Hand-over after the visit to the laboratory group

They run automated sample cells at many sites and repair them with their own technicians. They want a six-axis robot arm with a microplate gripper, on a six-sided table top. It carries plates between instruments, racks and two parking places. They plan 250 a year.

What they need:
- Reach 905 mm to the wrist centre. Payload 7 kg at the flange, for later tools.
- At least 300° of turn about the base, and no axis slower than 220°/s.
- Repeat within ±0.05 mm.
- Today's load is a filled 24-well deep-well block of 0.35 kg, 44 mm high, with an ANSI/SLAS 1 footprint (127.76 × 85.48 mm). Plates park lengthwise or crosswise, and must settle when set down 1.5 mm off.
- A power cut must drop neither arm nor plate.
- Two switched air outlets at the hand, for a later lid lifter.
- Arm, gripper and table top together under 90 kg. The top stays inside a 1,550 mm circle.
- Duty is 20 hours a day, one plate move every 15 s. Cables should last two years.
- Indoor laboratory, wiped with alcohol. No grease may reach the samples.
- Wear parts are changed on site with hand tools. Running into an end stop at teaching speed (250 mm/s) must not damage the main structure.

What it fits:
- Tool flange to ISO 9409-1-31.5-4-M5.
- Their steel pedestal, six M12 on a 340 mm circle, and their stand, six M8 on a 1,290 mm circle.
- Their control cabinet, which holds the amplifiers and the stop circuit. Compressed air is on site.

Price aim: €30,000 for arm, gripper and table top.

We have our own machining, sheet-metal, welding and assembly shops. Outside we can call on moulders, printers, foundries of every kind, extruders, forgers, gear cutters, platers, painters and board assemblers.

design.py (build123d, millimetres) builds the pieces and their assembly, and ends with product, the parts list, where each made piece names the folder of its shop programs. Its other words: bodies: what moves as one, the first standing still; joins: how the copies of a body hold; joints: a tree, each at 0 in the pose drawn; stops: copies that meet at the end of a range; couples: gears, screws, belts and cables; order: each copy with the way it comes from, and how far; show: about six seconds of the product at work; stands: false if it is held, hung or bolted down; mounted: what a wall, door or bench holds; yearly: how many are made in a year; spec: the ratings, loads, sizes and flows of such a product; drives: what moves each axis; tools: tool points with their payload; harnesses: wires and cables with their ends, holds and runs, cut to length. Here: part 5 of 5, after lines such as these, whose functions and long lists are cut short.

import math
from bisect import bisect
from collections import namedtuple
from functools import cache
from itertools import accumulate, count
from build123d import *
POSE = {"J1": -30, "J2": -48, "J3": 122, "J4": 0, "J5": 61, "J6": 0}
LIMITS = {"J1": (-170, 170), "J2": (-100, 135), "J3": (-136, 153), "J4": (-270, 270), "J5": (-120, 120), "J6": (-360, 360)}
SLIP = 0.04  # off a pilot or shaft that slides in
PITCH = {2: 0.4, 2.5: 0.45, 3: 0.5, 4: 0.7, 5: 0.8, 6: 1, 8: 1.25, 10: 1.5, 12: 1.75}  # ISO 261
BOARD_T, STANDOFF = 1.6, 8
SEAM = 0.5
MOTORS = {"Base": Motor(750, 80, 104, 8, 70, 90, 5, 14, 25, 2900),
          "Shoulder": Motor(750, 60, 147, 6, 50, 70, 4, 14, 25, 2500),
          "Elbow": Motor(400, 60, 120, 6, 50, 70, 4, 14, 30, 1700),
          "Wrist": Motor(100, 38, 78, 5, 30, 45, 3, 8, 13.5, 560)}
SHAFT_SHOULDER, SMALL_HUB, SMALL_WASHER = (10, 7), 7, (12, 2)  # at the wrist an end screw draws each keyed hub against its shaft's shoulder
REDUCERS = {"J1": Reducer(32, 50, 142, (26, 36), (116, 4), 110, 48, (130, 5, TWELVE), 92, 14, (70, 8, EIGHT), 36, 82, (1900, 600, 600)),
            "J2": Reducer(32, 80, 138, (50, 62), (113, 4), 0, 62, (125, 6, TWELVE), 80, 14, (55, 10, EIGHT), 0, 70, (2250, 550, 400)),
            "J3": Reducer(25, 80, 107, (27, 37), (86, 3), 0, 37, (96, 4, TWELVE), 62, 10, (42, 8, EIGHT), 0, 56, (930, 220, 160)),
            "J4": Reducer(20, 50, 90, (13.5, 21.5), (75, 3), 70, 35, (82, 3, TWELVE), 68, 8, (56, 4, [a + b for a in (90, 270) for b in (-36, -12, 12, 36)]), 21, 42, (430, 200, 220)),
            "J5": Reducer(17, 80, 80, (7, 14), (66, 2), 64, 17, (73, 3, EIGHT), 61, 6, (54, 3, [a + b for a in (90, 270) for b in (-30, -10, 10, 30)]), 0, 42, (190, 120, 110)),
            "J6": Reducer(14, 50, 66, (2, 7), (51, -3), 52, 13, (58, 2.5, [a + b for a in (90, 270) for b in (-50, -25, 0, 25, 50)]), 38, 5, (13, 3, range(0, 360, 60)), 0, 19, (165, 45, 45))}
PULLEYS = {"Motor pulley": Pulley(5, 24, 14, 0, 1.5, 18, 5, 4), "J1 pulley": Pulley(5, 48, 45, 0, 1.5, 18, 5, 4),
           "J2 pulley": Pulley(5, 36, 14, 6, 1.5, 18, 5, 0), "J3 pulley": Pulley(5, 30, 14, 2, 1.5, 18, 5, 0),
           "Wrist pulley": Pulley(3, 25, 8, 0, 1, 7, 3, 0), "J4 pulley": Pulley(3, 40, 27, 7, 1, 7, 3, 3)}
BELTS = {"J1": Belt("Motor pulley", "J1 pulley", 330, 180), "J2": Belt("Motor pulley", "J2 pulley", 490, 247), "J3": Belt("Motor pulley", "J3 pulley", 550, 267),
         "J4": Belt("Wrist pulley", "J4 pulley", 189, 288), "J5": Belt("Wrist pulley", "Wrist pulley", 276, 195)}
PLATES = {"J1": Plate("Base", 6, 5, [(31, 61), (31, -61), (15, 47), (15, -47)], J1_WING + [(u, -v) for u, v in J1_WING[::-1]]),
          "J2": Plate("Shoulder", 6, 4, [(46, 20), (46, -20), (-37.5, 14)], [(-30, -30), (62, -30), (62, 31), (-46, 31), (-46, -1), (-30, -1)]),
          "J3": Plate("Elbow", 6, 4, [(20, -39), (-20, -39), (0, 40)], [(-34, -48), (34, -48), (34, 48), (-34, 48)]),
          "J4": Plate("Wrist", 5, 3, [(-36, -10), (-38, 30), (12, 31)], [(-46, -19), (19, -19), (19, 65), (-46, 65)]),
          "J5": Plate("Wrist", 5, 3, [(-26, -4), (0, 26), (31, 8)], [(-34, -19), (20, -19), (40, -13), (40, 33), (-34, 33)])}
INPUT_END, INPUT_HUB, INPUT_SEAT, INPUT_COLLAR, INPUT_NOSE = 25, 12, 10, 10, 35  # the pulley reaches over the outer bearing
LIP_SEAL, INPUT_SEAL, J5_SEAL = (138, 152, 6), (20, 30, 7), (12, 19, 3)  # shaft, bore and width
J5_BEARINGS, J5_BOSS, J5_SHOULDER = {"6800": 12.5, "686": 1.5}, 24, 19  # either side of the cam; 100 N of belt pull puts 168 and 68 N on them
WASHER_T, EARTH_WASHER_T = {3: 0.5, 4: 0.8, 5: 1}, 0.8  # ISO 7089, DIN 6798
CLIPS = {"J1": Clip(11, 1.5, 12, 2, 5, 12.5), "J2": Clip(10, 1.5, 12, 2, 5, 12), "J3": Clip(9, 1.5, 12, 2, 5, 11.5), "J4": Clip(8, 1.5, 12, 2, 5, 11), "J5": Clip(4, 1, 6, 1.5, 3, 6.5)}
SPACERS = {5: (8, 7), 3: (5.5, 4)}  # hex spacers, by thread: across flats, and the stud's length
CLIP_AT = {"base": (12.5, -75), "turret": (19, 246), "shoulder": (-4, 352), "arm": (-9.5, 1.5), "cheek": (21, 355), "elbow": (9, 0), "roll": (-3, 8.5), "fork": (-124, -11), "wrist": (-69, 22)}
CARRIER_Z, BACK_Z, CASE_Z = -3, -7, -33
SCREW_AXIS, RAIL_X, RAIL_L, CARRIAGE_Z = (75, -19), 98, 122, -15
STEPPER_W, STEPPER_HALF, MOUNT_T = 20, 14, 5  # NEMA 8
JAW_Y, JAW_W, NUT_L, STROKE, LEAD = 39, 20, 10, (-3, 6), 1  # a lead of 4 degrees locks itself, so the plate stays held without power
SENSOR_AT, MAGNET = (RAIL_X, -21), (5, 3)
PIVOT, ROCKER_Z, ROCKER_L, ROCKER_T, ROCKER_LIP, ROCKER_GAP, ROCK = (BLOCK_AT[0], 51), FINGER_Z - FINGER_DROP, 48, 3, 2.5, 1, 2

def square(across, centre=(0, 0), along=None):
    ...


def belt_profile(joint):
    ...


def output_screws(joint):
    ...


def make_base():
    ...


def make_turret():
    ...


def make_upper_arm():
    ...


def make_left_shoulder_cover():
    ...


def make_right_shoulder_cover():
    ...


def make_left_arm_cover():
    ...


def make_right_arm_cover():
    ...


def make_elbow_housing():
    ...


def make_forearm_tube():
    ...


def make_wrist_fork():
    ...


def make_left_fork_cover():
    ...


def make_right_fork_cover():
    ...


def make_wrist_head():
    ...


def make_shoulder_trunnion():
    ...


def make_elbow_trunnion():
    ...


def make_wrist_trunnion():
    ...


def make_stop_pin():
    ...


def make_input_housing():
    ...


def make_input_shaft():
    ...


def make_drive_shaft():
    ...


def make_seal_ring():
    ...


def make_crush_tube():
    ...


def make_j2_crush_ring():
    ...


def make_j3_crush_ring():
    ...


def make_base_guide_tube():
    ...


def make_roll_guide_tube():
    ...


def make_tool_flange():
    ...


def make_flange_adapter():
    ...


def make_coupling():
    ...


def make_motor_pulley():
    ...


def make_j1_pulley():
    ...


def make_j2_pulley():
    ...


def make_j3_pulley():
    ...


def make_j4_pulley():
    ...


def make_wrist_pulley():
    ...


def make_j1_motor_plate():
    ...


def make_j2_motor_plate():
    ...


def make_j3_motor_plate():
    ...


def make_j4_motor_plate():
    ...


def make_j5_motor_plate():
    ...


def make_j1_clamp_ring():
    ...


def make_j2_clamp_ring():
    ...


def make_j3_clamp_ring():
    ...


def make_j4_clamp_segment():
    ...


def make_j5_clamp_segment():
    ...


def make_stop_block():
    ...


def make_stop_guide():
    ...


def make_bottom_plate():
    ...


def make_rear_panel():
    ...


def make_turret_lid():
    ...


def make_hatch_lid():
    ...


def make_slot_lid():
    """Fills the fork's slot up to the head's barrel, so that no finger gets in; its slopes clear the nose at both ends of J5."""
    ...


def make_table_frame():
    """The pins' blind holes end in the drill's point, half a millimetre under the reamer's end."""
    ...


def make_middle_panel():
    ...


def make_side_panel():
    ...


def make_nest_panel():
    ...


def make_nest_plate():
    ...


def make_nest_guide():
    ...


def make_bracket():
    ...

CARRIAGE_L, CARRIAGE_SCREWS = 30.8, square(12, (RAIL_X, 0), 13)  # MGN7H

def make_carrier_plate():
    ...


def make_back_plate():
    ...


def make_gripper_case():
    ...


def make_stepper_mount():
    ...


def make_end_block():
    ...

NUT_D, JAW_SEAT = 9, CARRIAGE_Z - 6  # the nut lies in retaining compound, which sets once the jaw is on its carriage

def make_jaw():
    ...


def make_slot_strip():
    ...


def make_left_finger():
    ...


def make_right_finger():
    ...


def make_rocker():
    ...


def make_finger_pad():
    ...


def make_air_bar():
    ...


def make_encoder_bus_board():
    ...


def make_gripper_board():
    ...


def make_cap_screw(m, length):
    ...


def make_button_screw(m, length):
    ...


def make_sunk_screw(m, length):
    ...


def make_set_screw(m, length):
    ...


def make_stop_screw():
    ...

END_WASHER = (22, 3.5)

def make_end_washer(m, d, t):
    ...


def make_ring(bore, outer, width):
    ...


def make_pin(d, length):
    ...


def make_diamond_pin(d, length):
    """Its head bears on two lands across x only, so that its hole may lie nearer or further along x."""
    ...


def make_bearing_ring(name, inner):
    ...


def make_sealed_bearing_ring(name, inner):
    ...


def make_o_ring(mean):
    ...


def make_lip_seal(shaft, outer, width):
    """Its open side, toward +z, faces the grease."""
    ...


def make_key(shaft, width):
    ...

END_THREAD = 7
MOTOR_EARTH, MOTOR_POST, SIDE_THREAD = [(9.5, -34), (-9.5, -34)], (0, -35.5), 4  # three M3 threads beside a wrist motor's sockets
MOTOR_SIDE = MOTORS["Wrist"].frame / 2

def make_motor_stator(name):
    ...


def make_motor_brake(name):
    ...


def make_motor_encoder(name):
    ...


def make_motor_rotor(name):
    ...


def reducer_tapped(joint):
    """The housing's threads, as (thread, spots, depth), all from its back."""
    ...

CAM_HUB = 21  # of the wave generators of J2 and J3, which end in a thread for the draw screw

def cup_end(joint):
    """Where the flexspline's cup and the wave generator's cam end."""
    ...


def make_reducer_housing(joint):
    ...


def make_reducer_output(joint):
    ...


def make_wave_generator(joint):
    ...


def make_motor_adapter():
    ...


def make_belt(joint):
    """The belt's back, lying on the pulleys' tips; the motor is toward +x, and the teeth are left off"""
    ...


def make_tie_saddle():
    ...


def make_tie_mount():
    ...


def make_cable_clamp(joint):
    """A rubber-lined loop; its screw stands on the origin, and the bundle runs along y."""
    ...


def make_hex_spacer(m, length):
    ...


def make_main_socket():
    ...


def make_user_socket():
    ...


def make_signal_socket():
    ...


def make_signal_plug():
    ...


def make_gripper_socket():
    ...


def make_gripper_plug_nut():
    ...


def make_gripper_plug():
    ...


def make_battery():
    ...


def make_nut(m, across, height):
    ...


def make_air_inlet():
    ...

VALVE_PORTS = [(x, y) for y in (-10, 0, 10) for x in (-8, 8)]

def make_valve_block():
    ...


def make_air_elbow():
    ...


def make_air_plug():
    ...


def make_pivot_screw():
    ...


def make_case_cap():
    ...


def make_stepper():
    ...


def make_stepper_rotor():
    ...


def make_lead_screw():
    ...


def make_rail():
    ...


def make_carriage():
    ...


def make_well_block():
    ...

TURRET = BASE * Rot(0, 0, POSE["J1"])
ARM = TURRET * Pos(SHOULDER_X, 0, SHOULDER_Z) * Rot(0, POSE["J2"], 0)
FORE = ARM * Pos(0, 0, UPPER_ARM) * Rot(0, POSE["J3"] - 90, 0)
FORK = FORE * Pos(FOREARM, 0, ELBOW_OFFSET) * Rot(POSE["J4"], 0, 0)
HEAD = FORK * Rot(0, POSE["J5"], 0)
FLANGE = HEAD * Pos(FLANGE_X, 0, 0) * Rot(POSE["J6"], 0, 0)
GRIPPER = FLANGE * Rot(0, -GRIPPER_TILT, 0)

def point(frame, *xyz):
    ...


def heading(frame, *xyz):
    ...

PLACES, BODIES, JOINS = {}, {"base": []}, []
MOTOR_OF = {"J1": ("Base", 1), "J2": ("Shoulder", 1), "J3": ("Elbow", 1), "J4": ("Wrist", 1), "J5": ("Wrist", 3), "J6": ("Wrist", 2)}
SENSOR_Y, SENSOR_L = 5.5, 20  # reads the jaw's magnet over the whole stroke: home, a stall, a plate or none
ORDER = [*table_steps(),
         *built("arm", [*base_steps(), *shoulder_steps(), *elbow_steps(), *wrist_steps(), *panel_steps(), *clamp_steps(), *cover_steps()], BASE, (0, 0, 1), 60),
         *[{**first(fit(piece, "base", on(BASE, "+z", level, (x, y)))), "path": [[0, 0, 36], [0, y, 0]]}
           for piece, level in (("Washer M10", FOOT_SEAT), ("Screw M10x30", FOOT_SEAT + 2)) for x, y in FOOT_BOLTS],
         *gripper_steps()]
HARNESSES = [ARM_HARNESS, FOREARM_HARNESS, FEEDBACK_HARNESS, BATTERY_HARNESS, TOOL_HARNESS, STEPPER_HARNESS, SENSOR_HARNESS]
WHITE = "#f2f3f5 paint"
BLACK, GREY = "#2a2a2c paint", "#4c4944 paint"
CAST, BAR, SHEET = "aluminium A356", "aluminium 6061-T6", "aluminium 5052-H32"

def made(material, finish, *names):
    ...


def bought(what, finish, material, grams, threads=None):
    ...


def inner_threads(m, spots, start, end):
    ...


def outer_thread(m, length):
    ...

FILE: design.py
def motor_pieces(name):
    m = MOTORS[name]
    what = f"AC servo motor 200 V {m.watts} W, {m.frame} mm frame, with shaft seal, key, 24 V brake and absolute encoder"
    parts = {"stator": ("#303236 paint", "steel", 0.57), "brake": ("#55585e paint", "steel", 0.22), "encoder": ("black plastic", "plastic", 0.05), "rotor": ("steel", "steel", 0.16)}
    threads = {"stator": [{"male": False, "d": 3, "pitch": PITCH[3], "from": [MOTOR_SIDE, *spot], "to": [MOTOR_SIDE - SIDE_THREAD, *spot]} for spot in (*MOTOR_EARTH, MOTOR_POST) if name == "Wrist"],
               "brake": [{"male": False, "d": 5, "pitch": PITCH[5], "from": [-m.frame / 2, *CLIP_AT["base"]], "to": [2 * SIDE_THREAD - m.frame / 2, *CLIP_AT["base"]]}] * (name == "Base"),
               "rotor": inner_threads(3, [(0, 0)], m.reach, m.reach - END_THREAD) * (name == "Wrist")}
    return {f"{name} motor {part}": bought(what, finish, material, share * m.grams, threads.get(part)) for part, (finish, material, share) in parts.items()}


RING_SHARES = (("inner", 0.35), ("outer", 0.65))


def reducer_pieces(joint):
    r = REDUCERS[joint]
    inlet = "hollow input shaft on its own bearings" if r.hollow else {"J5": "input shaft on 6800 and 686 bearings", "J6": "loose wave generator"}.get(joint, "open input side")
    what = f"strain wave reducer size {r.size}, {r.ratio}:1, with {inlet}, crossed-roller bearing and seals"
    housing = [thread for m, spots, depth in reducer_tapped(joint) for thread in inner_threads(m, spots, r.length, r.length - depth)]
    draw_screw = None if r.cap else inner_threads(5, [(0, 0)], cup_end(joint) - INPUT_HUB, cup_end(joint) - CAM_HUB)
    inside = {}
    if joint == "J5":
        end = J5_SHOULDER + SMALL_HUB - SEAM
        draw_screw = inner_threads(3, [(0, 0)], end, end - END_THREAD)
        inside = {"J5 input seal": bought(what, "black rubber", "rubber NBR", 1),
                  **{f"Bearing {name} {which} ring": bought(what, "steel", "steel", share * grams) for name, grams in (("6800", 5.5), ("686", 2.7)) for which, share in RING_SHARES}}
    return {**inside, f"{joint} reducer housing": bought(what, "blackened steel" if joint == "J6" else "steel", "steel", r.grams[0], housing),
            f"{joint} flexspline": bought(what, "steel", "steel", r.grams[1], inner_threads(r.output[1], output_screws(joint), 0, r.depth)),
            f"{joint} wave generator": bought(what, "steel", "steel", r.grams[2], draw_screw)}


def belt_piece(joint):
    profile, length = belt_profile(joint), BELTS[joint].length
    return {f"{joint} belt": bought(f"timing belt {profile.name}, {length} long, {profile.width} wide", "black rubber", "rubber", length * profile.width * profile.back / 450)}


STANDARDS = {"Screw": "ISO4762", "Earth screw": "ISO4762", "Button screw": "ISO7380", "Sunk screw": "ISO10642", "Set screw": "ISO4026", "Dowel": "ISO2338", "O-ring": "ORING", "Washer": "ISO7089"}
STEPPER, GUIDE, SENSOR_PLUG = "stepper motor NEMA 8, 24 V 0.6 A, double shaft", f"linear guide MGN7, {RAIL_L} mm, two long carriages", "M8 cable plug, 4 poles"
PIECES = {
    **made(CAST, WHITE, "Base", "Turret", "Upper arm", "Elbow housing", "Forearm tube", "Wrist fork", "Left shoulder cover", "Right shoulder cover", "Left arm cover", "Right arm cover"),
    **made(CAST, "#38383b paint", "Wrist head"),
    **made("PA12", WHITE, "Left fork cover", "Right fork cover", "Slot lid"),
    **made(SHEET, WHITE, "Turret lid", "Hatch lid"),
    **made(SHEET, "#dfe2ea paint", "Middle panel", "Side panel", "Nest panel"),
    **made(SHEET, "aluminium", "Slot strip"),
    **made(BAR, "#0f2f66 paint", "Table frame"),
    **made("mild steel S235", WHITE, "Rear panel"),
    **made("mild steel S235", "zinc steel", "Bottom plate"),
    **made("steel C45", "zinc steel", "Stop block", "J1 clamp ring", "J2 clamp ring", "J3 clamp ring", "J4 clamp segment", "J5 clamp segment"),
    **made("steel C45", WHITE, "Stop guide"),
    **made("aluminium 6063-T6", "aluminium", "Crush tube"),
    **made("structural steel S355", "zinc steel", "J2 crush ring", "J3 crush ring"),
    **made(BAR, "aluminium", *PULLEYS, *[f"{joint} motor plate" for joint in PLATES], "Wrist trunnion", "Motor adapter", "Stepper mount", "End block", "Jaw"),
    **made(BAR, BLACK, "Nest plate", "Flange adapter", "Bracket", "Back plate", "Gripper case"),
    **made("aluminium 7075-T6", BLACK, "Carrier plate"),
    **made(BAR, GREY, "Air bar"),
    **made(BAR, "polished aluminium", "Left finger", "Right finger", "Rocker"),
    **made("steel C45", "steel", "Input shaft", "Drive shaft", "Shoulder trunnion", "Elbow trunnion", "Input housing", "Stop pin"),
    **made("stainless steel 303", "stainless steel", "Tool flange", "Seal ring", "Coupling"),
    **made("acetal (POM)", "white plastic", "Base guide tube", "Roll guide tube", "Nest guide"),
    **made("silicone", "light grey rubber", "Finger pad"),
    **made("FR4", "green plastic", "Encoder bus board", "Gripper board"),
    **{name: piece for size in MOTORS for name, piece in motor_pieces(size).items()},
    **{name: piece for joint in REDUCERS for name, piece in reducer_pieces(joint).items()},
    **{name: piece for joint in BELTS for name, piece in belt_piece(joint).items()},
    **{name: {"bought": f"{STANDARDS[kind]} {size}", **({"finish": "nickel"} if kind in ("Screw", "Button screw", "Sunk screw") else {})} for name in PLACES for kind, _, size in [name.rpartition(" ")] if kind in STANDARDS},
    **{name: {"bought": "BEARING " + name.split()[1]} for name in PLACES if name.startswith(("Bearing 6805", "Bearing 684"))},
    **{f"Bearing {name} {which} ring": bought(f"ball bearing {name}-2RS", "steel", "steel", share * grams) for name, grams in (("6812", 104), ("6810", 52), ("6903", 18)) for which, share in RING_SHARES},
    **{f"Cable clamp {c.bore}": bought(f"rubber-lined steel P-clip for a {c.bore} mm bundle, {c.width} wide", "black rubber", "steel", c.bore * c.width / 16) for c in CLIPS.values()},
    **{f"Hex spacer {m}x{length}": bought(f"hex spacer {length} long, with a {m} mm male and female thread", "zinc steel", "steel", length * SPACERS[m][0] ** 2 / 148,
                                          outer_thread(m, SPACERS[m][1]) + inner_threads(m, [(0, 0)], length, length - 2 * m + 1)) for m, length in ((5, 12), (5, 25), (5, 55), (5, 85), (5, 90), (3, 15))},
    **{f"{side} lead {part}": bought(f"lead screw 5 x {LEAD} with nut, {hand} hand", finish, finish, grams) for side, hand in (("Left", "right"), ("Right", "left")) for part, finish, grams in (("screw", "steel", 4.5), ("nut", "bronze", 3.7))},
    "Lock nut": {"bought": "ISO4035 M10"}, "Anchor nut": {"bought": "ISO10511 M3"}, "Standoff": {"bought": "STANDOFF M3x8"}, "Magnet": {"bought": "MAGNET 5x3"},
    **{f"Diamond pin {d}x{length}": bought(f"hardened locating pin {d} x {length} with a diamond head, and a press-in shank ground to m6", "steel", "steel", d ** 2 * length / 200)
       for d, length in ((6, 20), (6, 16), (5, 10), (4, 12), (3, 8), (3, 6))},
    "Pivot screw": bought("shoulder screw 3 x 3 with a 2 mm thread", "stainless steel", "steel", 0.5, outer_thread(2, 4)),
    "Case cap": bought("rubber blanking plug for an 8 mm hole", "black rubber", "rubber NBR", 0.7),
    "Earth lock washer": bought("serrated lock washer DIN 6798 A 4.3", "zinc steel", "steel", 0.2), "Motor lock washer": bought("serrated lock washer DIN 6798 A 3.2", "zinc steel", "steel", 0.1),
    "Tie bolt M6x180": bought("long socket cap screw 12.9, 6 x 180", "blackened steel", "steel", 42, [{**outer_thread(6, 180)[0], "from": [0, 0, -156]}]),
    "Key": bought("parallel key DIN 6885 A 5x5x10", "steel", "steel", 2), "Small key": bought("parallel key DIN 6885 A 3x3x10", "steel", "steel", 0.7),
    "Small end washer": bought("countersunk shaft end washer 12 x 2 for M3", "blackened steel", "steel", 1.5),
    "End washer": bought("countersunk shaft end washer 22 x 3.5 for M5", "blackened steel", "steel", 9),
    "Stop screw": bought("dog point set screw ISO 4028, 6 x 12", "blackened steel", "steel", 2, outer_thread(6, 9)),
    "Lip seal": bought("lip seal 138x152x6 NBR", "black rubber", "rubber NBR", 22), "Input seal": bought("lip seal 20x30x7 NBR", "black rubber", "rubber NBR", 4),
    "Tie saddle": bought("screw-on cable tie mount", "white plastic", "PA6", 0.6),
    "Tie mount": bought("adhesive cable tie mount 12.5 mm", "black plastic", "PA6", 0.3),
    "Main socket": bought("modular heavy-duty panel socket size 10B: 24 poles 400 V 10 A for phases and earth, a 12-pole module for the brakes, and a screened 20-pole one for the encoders", "#8d9094 paint", "aluminium", 190),
    "User socket": bought("round panel socket, 17 poles", "black plastic", "plastic", 20),
    "Signal socket": bought("round panel socket, 10 poles, with a DF11 header behind", "black plastic", "plastic", 8),
    "Signal plug": bought("angled round plug, 10 poles", "black plastic", "plastic", 16),
    "Gripper socket": bought("M8 angled board socket, 4 poles", "black plastic", "plastic", 8),
    "Gripper plug": bought(SENSOR_PLUG, "black plastic", "plastic", 5), "Gripper plug nut": bought(SENSOR_PLUG, "nickel", "brass", 5),
    "Battery": bought("panel battery holder with front lid and PTC fuse, 2 x AA lithium 3.6 V, not rechargeable", "black plastic", "plastic", 55),
    "Air inlet": bought("bulkhead push-in distributor, one 4 mm hose outside and three 2 mm inside", "nickel", "brass", 12, outer_thread(10, 11)),
    "Valve block": bought("manifold with three 5/3 closed-centre double solenoid valves 24 V 0.5 W", "aluminium", "aluminium", 95, inner_threads(5, VALVE_PORTS, 2, -4)),
    "Air elbow": bought("push-in elbow fitting M5, 4 mm", "white plastic", "plastic", 3, outer_thread(5, 3.5)),
    "Air plug": bought("port plug M5", "brass", "brass", 1, outer_thread(5, 3.5)),
    "Stepper": bought(STEPPER, "black paint", "steel", 48, inner_threads(2, square(16), STEPPER_HALF, STEPPER_HALF - 4)), "Stepper rotor": bought(STEPPER, "steel", "steel", 12),
    "Rail": bought(GUIDE, "steel", "steel", 26), "Carriage": bought(GUIDE, "steel", "steel", 10, inner_threads(2, CARRIAGE_SCREWS, CARRIAGE_Z, CARRIAGE_Z + 2.8)),
    "Jaw sensor": bought("analogue Hall position sensor 4 mm, 10 mm range, 5 V", "stainless steel", "steel", 2),
    "Well block": {**bought("24-well deep-well block, ANSI/SLAS", "#c3dcee plastic", "PP", 75), "prop": True},
}

# ================================================================ motion
# joint: the link that carries it, the link that it moves, that link's frame, the axis in it, rated and peak N m, degrees a second
# Motors of 2.39, 1.27 and 0.32 N m (three times that at peak) are geared 100, 120, 100, 80, 80 and 50 to 1 at 68%, and turn about 5,000 rpm at full speed.
# Where the reducer bears less than that gives (J1, J3, J6, and the peaks of J2 and J5), its limit stands here.
AXES = {"J1": ("base", "turret", TURRET, (0, 0, 1), 140, 280, 285), "J2": ("turret", "upper arm", ARM, (0, 1, 0), 195, 395, 252.5),
        "J3": ("upper arm", "forearm", FORE, (0, 1, 0), 82, 178, 303), "J4": ("forearm", "fork", FORK, (1, 0, 0), 17, 52, 378.75),
        "J5": ("fork", "head", HEAD, (0, 1, 0), 17, 43, 378.75), "J6": ("head", "gripper", FLANGE, (1, 0, 0), 6.9, 18, 606)}
WHEELS = {"J1": ("Motor pulley-1", "J1 pulley-1"), "J2": ("Motor pulley-2", "J2 pulley-1"), "J3": ("Motor pulley-3", "J3 pulley-1"),
          "J4": ("Wrist pulley-1", "J4 pulley-1"), "J5": ("Wrist pulley-3", "Wrist pulley-2")}
JOINTS, COUPLES, DRIVES = [], [], []
for joint, (carrier, link, frame, way, rated, peak, speed) in AXES.items():
    size, number = MOTOR_OF[joint]
    hinge = {"type": "hinge", "on": carrier, "axis": heading(frame, *way)}
    fast = f"{joint} input" if joint in BELTS else f"{joint} motor"
    JOINTS += [{"name": joint, **hinge, "moves": link, "at": point(PLACES[f"{joint} flexspline"][0], 0, 0, 0), "range": [limit - POSE[joint] for limit in LIMITS[joint]]},
               {"name": f"{joint} motor", **hinge, "moves": f"{joint} motor", "at": point(PLACES[f"{size} motor rotor"][number - 1], 0, 0, 0)}]
    COUPLES.append({"follows": fast, "drive": joint, "ratio": -REDUCERS[joint].ratio, "between": [f"{joint} wave generator-1", f"{joint} flexspline-1"], "unit": True})
    DRIVES.append({"joint": joint, "by": [f"{size} motor stator-{number}", f"{size} motor rotor-{number}"], "rated": rated, "peak": peak, "speed": speed, "brake": True})
    if joint in BELTS:
        JOINTS.append({"name": fast, **hinge, "moves": fast, "at": point(PLACES[f"{joint} wave generator"][0], 0, 0, cup_end(joint))})
        COUPLES.append({"follows": f"{joint} motor", "drive": fast, "between": list(WHEELS[joint]), "belt": f"{joint} belt-1"})
JOINTS += [{"name": name, "type": "slide", "on": "gripper", "moves": body, "at": point(GRIPPER, RAIL_X, sign * JAW_Y, BACK_Z - 3), "axis": heading(GRIPPER, 0, sign, 0), "range": list(STROKE)}
           for name, body, sign in (("grip", "left finger", 1), ("right finger", "right finger", -1))]
JOINTS += [{"name": f"{side} rocker", "type": "hinge", "on": f"{side} finger", "moves": f"{side} rocker", "at": point(place, 0, 0, ROCKER_T / 2), "axis": heading(place, 0, 0, 1), "range": [-ROCK, ROCK]}
           for side, place in zip(("left", "right"), PLACES["Rocker"])]
JOINTS.append({"name": "gripper motor", "type": "hinge", "on": "gripper", "moves": "gripper motor", "at": point(GRIPPER, SCREW_AXIS[0], 0, SCREW_AXIS[1]), "axis": heading(GRIPPER, 0, 1, 0)})
COUPLES += [{"follows": "gripper motor", "drive": "grip", "ratio": -360 / LEAD, "between": ["Left lead screw-1", "Left lead nut-1"], "unit": True},
            {"follows": "right finger", "drive": "gripper motor", "ratio": -LEAD / 360, "between": ["Right lead nut-1", "Right lead screw-1"], "unit": True}]
DRIVES.append({"joint": "grip", "by": ["Stepper-1", "Stepper rotor-1"], "rated": 11, "peak": 15, "speed": 10})  # each finger, from 12 and 16 N mm at 31%

OVER_NEST = {"J1": 25, "J2": 97.34, "J3": -5.81, "J4": 45.49, "J5": -6.69, "J6": -165.4}
NEAR_NEST = {"J1": 25, "J2": 111.82, "J3": -11.85, "J4": 50.5, "J5": -12.35, "J6": -173.42}
IN_NEST = {"J1": 25, "J2": 113.82, "J3": -12.96, "J4": 51.11, "J5": -12.91, "J6": -174.34}
AT_RACK = {"J1": 175, "J2": 60, "J3": -10, "J4": 0, "J5": -50, "J6": 0}

SHOW = [{"move": move, "seconds": seconds} for move, seconds in
        ((OVER_NEST, 1.6), (NEAR_NEST, 0.6), (IN_NEST, 0.4), ({"grip": 5}, 0.5), ({"grip": 0}, 0.5), (NEAR_NEST, 0.4), (OVER_NEST, 0.6), (AT_RACK, 1.5), (dict.fromkeys(POSE, 0), 1.4))]


def copies(piece, shape):
    return [place * shape for place in PLACES[piece]]


if __name__ == "__main__":
    assembly = Compound(children=[
        *copies("Table frame", make_table_frame()),  # Table frame
        *copies("Dowel 6x20", make_pin(6, 20)),  # Dowel 6x20
        *copies("Diamond pin 6x20", make_diamond_pin(6, 20)),  # Diamond pin 6x20
        *copies("Middle panel", make_middle_panel()),  # Middle panel
        *copies("Side panel", make_side_panel()),  # Side panel
        *copies("Nest panel", make_nest_panel()),  # Nest panel
        *copies("Standoff", make_ring(3, 4.2, STANDOFF)),  # Standoff
        *copies("Nest plate", make_nest_plate()),  # Nest plate
        *copies("Sunk screw M3x8", make_sunk_screw(3, 8)),  # Sunk screw M3x8
        *copies("Nest guide", make_nest_guide()),  # Nest guide
        *copies("Button screw M3x8", make_button_screw(3, 8)),  # Button screw M3x8
        *copies("J1 motor plate", make_j1_motor_plate()),  # J1 motor plate
        *copies("Base motor stator", make_motor_stator("Base")),  # Base motor stator
        *copies("Base motor brake", make_motor_brake("Base")),  # Base motor brake
        *copies("Base motor encoder", make_motor_encoder("Base")),  # Base motor encoder
        *copies("Base motor rotor", make_motor_rotor("Base")),  # Base motor rotor
        *copies("Screw M5x14", make_cap_screw(5, 14)),  # Screw M5x14
        *copies("Motor pulley", make_motor_pulley()),  # Motor pulley
        *copies("Set screw M4x6", make_set_screw(4, 6)),  # Set screw M4x6
        *copies("Hex spacer 5x25", make_hex_spacer(5, 25)),  # Hex spacer 5x25
        *copies("J1 belt", make_belt("J1")),  # J1 belt
        *copies("Turret", make_turret()),  # Turret
        *copies("Diamond pin 6x16", make_diamond_pin(6, 16)),  # Diamond pin 6x16
        *copies("Base guide tube", make_base_guide_tube()),  # Base guide tube
        *copies("Stop block", make_stop_block()),  # Stop block
        *copies("Crush tube", make_crush_tube()),  # Crush tube
        *copies("Base", make_base()),  # Base
        *copies("J1 reducer housing", make_reducer_housing("J1")),  # J1 reducer housing
        *copies("J1 flexspline", make_reducer_output("J1")),  # J1 flexspline
        *copies("J1 wave generator", make_wave_generator("J1")),  # J1 wave generator
        *copies("J1 pulley", make_j1_pulley()),  # J1 pulley
        *copies("Screw M5x20", make_cap_screw(5, 20)),  # Screw M5x20
        *copies("Washer M5", make_ring(5.3, 10, WASHER_T[5])),  # Washer M5
        *copies("Screw M5x16", make_cap_screw(5, 16)),  # Screw M5x16
        *copies("Tie mount", make_tie_mount()),  # Tie mount
        *copies("Earth lock washer", make_ring(4.3, 8, EARTH_WASHER_T)),  # Earth lock washer
        *copies("Earth screw M4x6", make_cap_screw(4, 6)),  # Earth screw M4x6
        *copies("Stop guide", make_stop_guide()),  # Stop guide
        *copies("Button screw M5x16", make_button_screw(5, 16)),  # Button screw M5x16
        *copies("O-ring 81x1", make_o_ring(82)),  # O-ring 81x1
        *copies("J1 clamp ring", make_j1_clamp_ring()),  # J1 clamp ring
        *copies("Screw M8x25", make_cap_screw(8, 25)),  # Screw M8x25
        *copies("Hex spacer 5x55", make_hex_spacer(5, 55)),  # Hex spacer 5x55
        *copies("Turret lid", make_turret_lid()),  # Turret lid
        *copies("Upper arm", make_upper_arm()),  # Upper arm
        *copies("Lip seal", make_lip_seal(*LIP_SEAL)),  # Lip seal
        *copies("O-ring 69x1", make_o_ring(70)),  # O-ring 69x1
        *copies("J2 reducer housing", make_reducer_housing("J2")),  # J2 reducer housing
        *copies("J2 flexspline", make_reducer_output("J2")),  # J2 flexspline
        *copies("J2 wave generator", make_wave_generator("J2")),  # J2 wave generator
        *copies("J2 clamp ring", make_j2_clamp_ring()),  # J2 clamp ring
        *copies("Screw M10x30", make_cap_screw(10, 30)),  # Screw M10x30
        *copies("J2 crush ring", make_j2_crush_ring()),  # J2 crush ring
        *copies("Bearing 6812 outer ring", make_sealed_bearing_ring("6812", inner=False)),  # Bearing 6812 outer ring
        *copies("Bearing 6812 inner ring", make_sealed_bearing_ring("6812", inner=True)),  # Bearing 6812 inner ring
        *copies("Seal ring", make_seal_ring()),  # Seal ring
        *copies("Input shaft", make_input_shaft()),  # Input shaft
        *copies("Input housing", make_input_housing()),  # Input housing
        *copies("Input seal", make_lip_seal(*INPUT_SEAL)),  # Input seal
        *copies("Bearing 6903 outer ring", make_sealed_bearing_ring("6903", inner=False)),  # Bearing 6903 outer ring
        *copies("Bearing 6903 inner ring", make_sealed_bearing_ring("6903", inner=True)),  # Bearing 6903 inner ring
        *copies("Key", make_key(14, 5)),  # Key
        *copies("Shoulder trunnion", make_shoulder_trunnion()),  # Shoulder trunnion
        *copies("Screw M5x12", make_cap_screw(5, 12)),  # Screw M5x12
        *copies("Stop pin", make_stop_pin()),  # Stop pin
        *copies("Button screw M4x10", make_button_screw(4, 10)),  # Button screw M4x10
        *copies("O-ring 43x1", make_o_ring(44)),  # O-ring 43x1
        *copies("O-ring 11x1", make_o_ring(12)),  # O-ring 11x1
        *copies("Sunk screw M3x10", make_sunk_screw(3, 10)),  # Sunk screw M3x10
        *copies("Screw M6x16", make_cap_screw(6, 16)),  # Screw M6x16
        *copies("J2 motor plate", make_j2_motor_plate()),  # J2 motor plate
        *copies("Shoulder motor stator", make_motor_stator("Shoulder")),  # Shoulder motor stator
        *copies("Shoulder motor brake", make_motor_brake("Shoulder")),  # Shoulder motor brake
        *copies("Shoulder motor encoder", make_motor_encoder("Shoulder")),  # Shoulder motor encoder
        *copies("Shoulder motor rotor", make_motor_rotor("Shoulder")),  # Shoulder motor rotor
        *copies("Screw M4x12", make_cap_screw(4, 12)),  # Screw M4x12
        *copies("Washer M4", make_ring(4.3, 9, WASHER_T[4])),  # Washer M4
        *copies("Screw M4x14", make_cap_screw(4, 14)),  # Screw M4x14
        *copies("J2 pulley", make_j2_pulley()),  # J2 pulley
        *copies("J2 belt", make_belt("J2")),  # J2 belt
        *copies("End washer", make_end_washer(5, *END_WASHER)),  # End washer
        *copies("Sunk screw M5x65", make_sunk_screw(5, 65)),  # Sunk screw M5x65
        *copies("Hex spacer 5x12", make_hex_spacer(5, 12)),  # Hex spacer 5x12
        *copies("Hex spacer 5x85", make_hex_spacer(5, 85)),  # Hex spacer 5x85
        *copies("Elbow housing", make_elbow_housing()),  # Elbow housing
        *copies("Diamond pin 4x12", make_diamond_pin(4, 12)),  # Diamond pin 4x12
        *copies("O-ring 55x1", make_o_ring(56)),  # O-ring 55x1
        *copies("J3 reducer housing", make_reducer_housing("J3")),  # J3 reducer housing
        *copies("J3 flexspline", make_reducer_output("J3")),  # J3 flexspline
        *copies("J3 wave generator", make_wave_generator("J3")),  # J3 wave generator
        *copies("J3 clamp ring", make_j3_clamp_ring()),  # J3 clamp ring
        *copies("Screw M8x20", make_cap_screw(8, 20)),  # Screw M8x20
        *copies("J3 crush ring", make_j3_crush_ring()),  # J3 crush ring
        *copies("Bearing 6810 outer ring", make_sealed_bearing_ring("6810", inner=False)),  # Bearing 6810 outer ring
        *copies("Bearing 6810 inner ring", make_sealed_bearing_ring("6810", inner=True)),  # Bearing 6810 inner ring
        *copies("J4 pulley", make_j4_pulley()),  # J4 pulley
        *copies("Set screw M3x4", make_set_screw(3, 4)),  # Set screw M3x4
        *copies("Elbow trunnion", make_elbow_trunnion()),  # Elbow trunnion
        *copies("Screw M4x10", make_cap_screw(4, 10)),  # Screw M4x10
        *copies("Screw M4x16", make_cap_screw(4, 16)),  # Screw M4x16
        *copies("J3 motor plate", make_j3_motor_plate()),  # J3 motor plate
        *copies("Elbow motor stator", make_motor_stator("Elbow")),  # Elbow motor stator
        *copies("Elbow motor brake", make_motor_brake("Elbow")),  # Elbow motor brake
        *copies("Elbow motor encoder", make_motor_encoder("Elbow")),  # Elbow motor encoder
        *copies("Elbow motor rotor", make_motor_rotor("Elbow")),  # Elbow motor rotor
        *copies("J3 pulley", make_j3_pulley()),  # J3 pulley
        *copies("J3 belt", make_belt("J3")),  # J3 belt
        *copies("Hex spacer 5x90", make_hex_spacer(5, 90)),  # Hex spacer 5x90
        *copies("Drive shaft", make_drive_shaft()),  # Drive shaft
        *copies("Bearing 6805 outer ring", make_bearing_ring("6805", inner=False)),  # Bearing 6805 outer ring
        *copies("Bearing 6805 inner ring", make_bearing_ring("6805", inner=True)),  # Bearing 6805 inner ring
        *copies("Small key", make_key(27, 3)),  # Small key
        *copies("J4 motor plate", make_j4_motor_plate()),  # J4 motor plate
        *copies("Wrist motor stator", make_motor_stator("Wrist")),  # Wrist motor stator
        *copies("Wrist motor brake", make_motor_brake("Wrist")),  # Wrist motor brake
        *copies("Wrist motor encoder", make_motor_encoder("Wrist")),  # Wrist motor encoder
        *copies("Wrist motor rotor", make_motor_rotor("Wrist")),  # Wrist motor rotor
        *copies("Screw M3x10", make_cap_screw(3, 10)),  # Screw M3x10
        *copies("Wrist pulley", make_wrist_pulley()),  # Wrist pulley
        *copies("Small end washer", make_end_washer(3, *SMALL_WASHER)),  # Small end washer
        *copies("Washer M3", make_ring(3.2, 7, WASHER_T[3])),  # Washer M3
        *copies("Screw M3x12", make_cap_screw(3, 12)),  # Screw M3x12
        *copies("J4 belt", make_belt("J4")),  # J4 belt
        *copies("Dowel 5x10", make_pin(5, 10)),  # Dowel 5x10
        *copies("Diamond pin 5x10", make_diamond_pin(5, 10)),  # Diamond pin 5x10
        *copies("Set screw M10x10", make_set_screw(10, 10)),  # Set screw M10x10
        *copies("Forearm tube", make_forearm_tube()),  # Forearm tube
        *copies("Tie bolt M6x180", make_cap_screw(6, 180)),  # Tie bolt M6x180
        *copies("J5 reducer housing", make_reducer_housing("J5")),  # J5 reducer housing
        *copies("J5 flexspline", make_reducer_output("J5")),  # J5 flexspline
        *copies("J5 wave generator", make_wave_generator("J5")),  # J5 wave generator
        *copies("J5 input seal", make_lip_seal(*J5_SEAL)),  # J5 input seal
        *copies("Bearing 6800 outer ring", make_sealed_bearing_ring("6800", False)),  # Bearing 6800 outer ring
        *copies("Bearing 6800 inner ring", make_sealed_bearing_ring("6800", True)),  # Bearing 6800 inner ring
        *copies("Bearing 686 outer ring", make_sealed_bearing_ring("686", False)),  # Bearing 686 outer ring
        *copies("Bearing 686 inner ring", make_sealed_bearing_ring("686", True)),  # Bearing 686 inner ring
        *copies("Wrist head", make_wrist_head()),  # Wrist head
        *copies("O-ring 41x1", make_o_ring(42)),  # O-ring 41x1
        *copies("Wrist fork", make_wrist_fork()),  # Wrist fork
        *copies("Roll guide tube", make_roll_guide_tube()),  # Roll guide tube
        *copies("Tool flange", make_tool_flange()),  # Tool flange
        *copies("Dowel 3x8", make_pin(3, 8)),  # Dowel 3x8
        *copies("Diamond pin 3x8", make_diamond_pin(3, 8)),  # Diamond pin 3x8
        *copies("O-ring 30x1", make_o_ring(31)),  # O-ring 30x1
        *copies("Motor adapter", make_motor_adapter()),  # Motor adapter
        *copies("J6 wave generator", make_wave_generator("J6")),  # J6 wave generator
        *copies("J6 reducer housing", make_reducer_housing("J6")),  # J6 reducer housing
        *copies("J6 flexspline", make_reducer_output("J6")),  # J6 flexspline
        *copies("O-ring 37x1", make_o_ring(38)),  # O-ring 37x1
        *copies("Screw M3x18", make_cap_screw(3, 18)),  # Screw M3x18
        *copies("J4 reducer housing", make_reducer_housing("J4")),  # J4 reducer housing
        *copies("J4 flexspline", make_reducer_output("J4")),  # J4 flexspline
        *copies("J4 wave generator", make_wave_generator("J4")),  # J4 wave generator
        *copies("Screw M3x16", make_cap_screw(3, 16)),  # Screw M3x16
        *copies("J4 clamp segment", make_j4_clamp_segment()),  # J4 clamp segment
        *copies("Slot lid", make_slot_lid()),  # Slot lid
        *copies("Button screw M3x6", make_button_screw(3, 6)),  # Button screw M3x6
        *copies("J5 clamp segment", make_j5_clamp_segment()),  # J5 clamp segment
        *copies("Wrist trunnion", make_wrist_trunnion()),  # Wrist trunnion
        *copies("Button screw M2.5x6", make_button_screw(2.5, 6)),  # Button screw M2.5x6
        *copies("Stop screw", make_stop_screw()),  # Stop screw
        *copies("Screw M2.5x10", make_cap_screw(2.5, 10)),  # Screw M2.5x10
        *copies("O-ring 18x1", make_o_ring(19)),  # O-ring 18x1
        *copies("Screw M3x8", make_cap_screw(3, 8)),  # Screw M3x8
        *copies("J5 motor plate", make_j5_motor_plate()),  # J5 motor plate
        *copies("J5 belt", make_belt("J5")),  # J5 belt
        *copies("Motor lock washer", make_ring(3.2, 6, EARTH_WASHER_T)),  # Motor lock washer
        *copies("Earth screw M3x4", make_cap_screw(3, 4)),  # Earth screw M3x4
        *copies("Hex spacer 3x15", make_hex_spacer(3, 15)),  # Hex spacer 3x15
        *copies("Valve block", make_valve_block()),  # Valve block
        *copies("Signal socket", make_signal_socket()),  # Signal socket
        *copies("Screw M2.5x6", make_cap_screw(2.5, 6)),  # Screw M2.5x6
        *copies("Rear panel", make_rear_panel()),  # Rear panel
        *copies("Encoder bus board", make_encoder_bus_board()),  # Encoder bus board
        *copies("Battery", make_battery()),  # Battery
        *copies("Main socket", make_main_socket()),  # Main socket
        *copies("Button screw M4x8", make_button_screw(4, 8)),  # Button screw M4x8
        *copies("User socket", make_user_socket()),  # User socket
        *copies("Air inlet", make_air_inlet()),  # Air inlet
        *copies("Lock nut", make_nut(10, 16, 5)),  # Lock nut
        *copies("Cable clamp 11", make_cable_clamp("J1")),  # Cable clamp 11
        *copies("Button screw M5x10", make_button_screw(5, 10)),  # Button screw M5x10
        *copies("Cable clamp 10", make_cable_clamp("J2")),  # Cable clamp 10
        *copies("Cable clamp 9", make_cable_clamp("J3")),  # Cable clamp 9
        *copies("Cable clamp 8", make_cable_clamp("J4")),  # Cable clamp 8
        *copies("Cable clamp 4", make_cable_clamp("J5")),  # Cable clamp 4
        *copies("Bottom plate", make_bottom_plate()),  # Bottom plate
        *copies("Hatch lid", make_hatch_lid()),  # Hatch lid
        *copies("Left shoulder cover", make_left_shoulder_cover()),  # Left shoulder cover
        *copies("Screw M4x25", make_cap_screw(4, 25)),  # Screw M4x25
        *copies("Left arm cover", make_left_arm_cover()),  # Left arm cover
        *copies("Screw M4x20", make_cap_screw(4, 20)),  # Screw M4x20
        *copies("Left fork cover", make_left_fork_cover()),  # Left fork cover
        *copies("Screw M2.5x8", make_cap_screw(2.5, 8)),  # Screw M2.5x8
        *copies("Right shoulder cover", make_right_shoulder_cover()),  # Right shoulder cover
        *copies("Right arm cover", make_right_arm_cover()),  # Right arm cover
        *copies("Right fork cover", make_right_fork_cover()),  # Right fork cover
        *copies("Tie saddle", make_tie_saddle()),  # Tie saddle
        *copies("Button screw M3x10", make_button_screw(3, 10)),  # Button screw M3x10
        *copies("Anchor nut", make_nut(3, 5.5, 4)),  # Anchor nut
        *copies("Washer M10", make_ring(10.5, 20, 2)),  # Washer M10
        *copies("Stepper mount", make_stepper_mount()),  # Stepper mount
        *copies("Stepper", make_stepper()),  # Stepper
        *copies("Stepper rotor", make_stepper_rotor()),  # Stepper rotor
        *copies("Screw M2x8", make_cap_screw(2, 8)),  # Screw M2x8
        *copies("Jaw sensor", make_pin(4, SENSOR_L)),  # Jaw sensor
        *copies("Jaw", make_jaw()),  # Jaw
        *copies("Magnet", make_pin(*MAGNET)),  # Magnet
        *copies("End block", make_end_block()),  # End block
        *copies("Coupling", make_coupling()),  # Coupling
        *copies("Left lead screw", make_lead_screw()),  # Left lead screw
        *copies("Left lead nut", make_ring(5.05, NUT_D - 2 * SLIP, NUT_L)),  # Left lead nut
        *copies("Bearing 684 outer ring", make_bearing_ring("684", inner=False)),  # Bearing 684 outer ring
        *copies("Bearing 684 inner ring", make_bearing_ring("684", inner=True)),  # Bearing 684 inner ring
        *copies("Rocker", make_rocker()),  # Rocker
        *copies("Slot strip", make_slot_strip()),  # Slot strip
        *copies("Left finger", make_left_finger()),  # Left finger
        *copies("Pivot screw", make_pivot_screw()),  # Pivot screw
        *copies("Finger pad", make_finger_pad()),  # Finger pad
        *copies("Right lead screw", make_lead_screw()),  # Right lead screw
        *copies("Right lead nut", make_ring(5.05, NUT_D - 2 * SLIP, NUT_L)),  # Right lead nut
        *copies("Right finger", make_right_finger()),  # Right finger
        *copies("Back plate", make_back_plate()),  # Back plate
        *copies("Rail", make_rail()),  # Rail
        *copies("Carriage", make_carriage()),  # Carriage
        *copies("Screw M2x5", make_cap_screw(2, 5)),  # Screw M2x5
        *copies("Dowel 3x6", make_pin(3, 6)),  # Dowel 3x6
        *copies("Diamond pin 3x6", make_diamond_pin(3, 6)),  # Diamond pin 3x6
        *copies("Carrier plate", make_carrier_plate()),  # Carrier plate
        *copies("Screw M2.5x12", make_cap_screw(2.5, 12)),  # Screw M2.5x12
        *copies("Gripper socket", make_gripper_socket()),  # Gripper socket
        *copies("Gripper board", make_gripper_board()),  # Gripper board
        *copies("Gripper case", make_gripper_case()),  # Gripper case
        *copies("Case cap", make_case_cap()),  # Case cap
        *copies("Bracket", make_bracket()),  # Bracket
        *copies("Flange adapter", make_flange_adapter()),  # Flange adapter
        *copies("Air bar", make_air_bar()),  # Air bar
        *copies("Air plug", make_air_plug()),  # Air plug
        *copies("Air elbow", make_air_elbow()),  # Air elbow
        *copies("Signal plug", make_signal_plug()),  # Signal plug
        *copies("Gripper plug nut", make_gripper_plug_nut()),  # Gripper plug nut
        *copies("Gripper plug", make_gripper_plug()),  # Gripper plug
        *copies("Well block", make_well_block()),  # Well block
    ])

product = {
    "name": "Six-axis laboratory plate-handling arm",
    "yearly": 250,
    "pieces": PIECES,
    "bodies": BODIES,
    "joins": JOINS,
    "joints": JOINTS,
    "couples": COUPLES,
    "stops": [{"joint": "grip", "at": end, "between": ["Jaw-1", "Gripper case-1"]} for end in STROKE],  # those of J1, J2, J3 and J5 lie just past their ranges
    "drives": DRIVES,
    "tools": [{"on": "Tool flange-1", "at": point(FLANGE, 0, 0, 0), "payload_kg": 7}],
    "harnesses": HARNESSES,
    "order": ORDER,
    "show": SHOW,
    "stands": False,
    "mounted": ["Table frame-1"],  # by the cell's stand, which is anchored to the floor
    "spec": {"grams": 51000 + 800 + 29000},
}
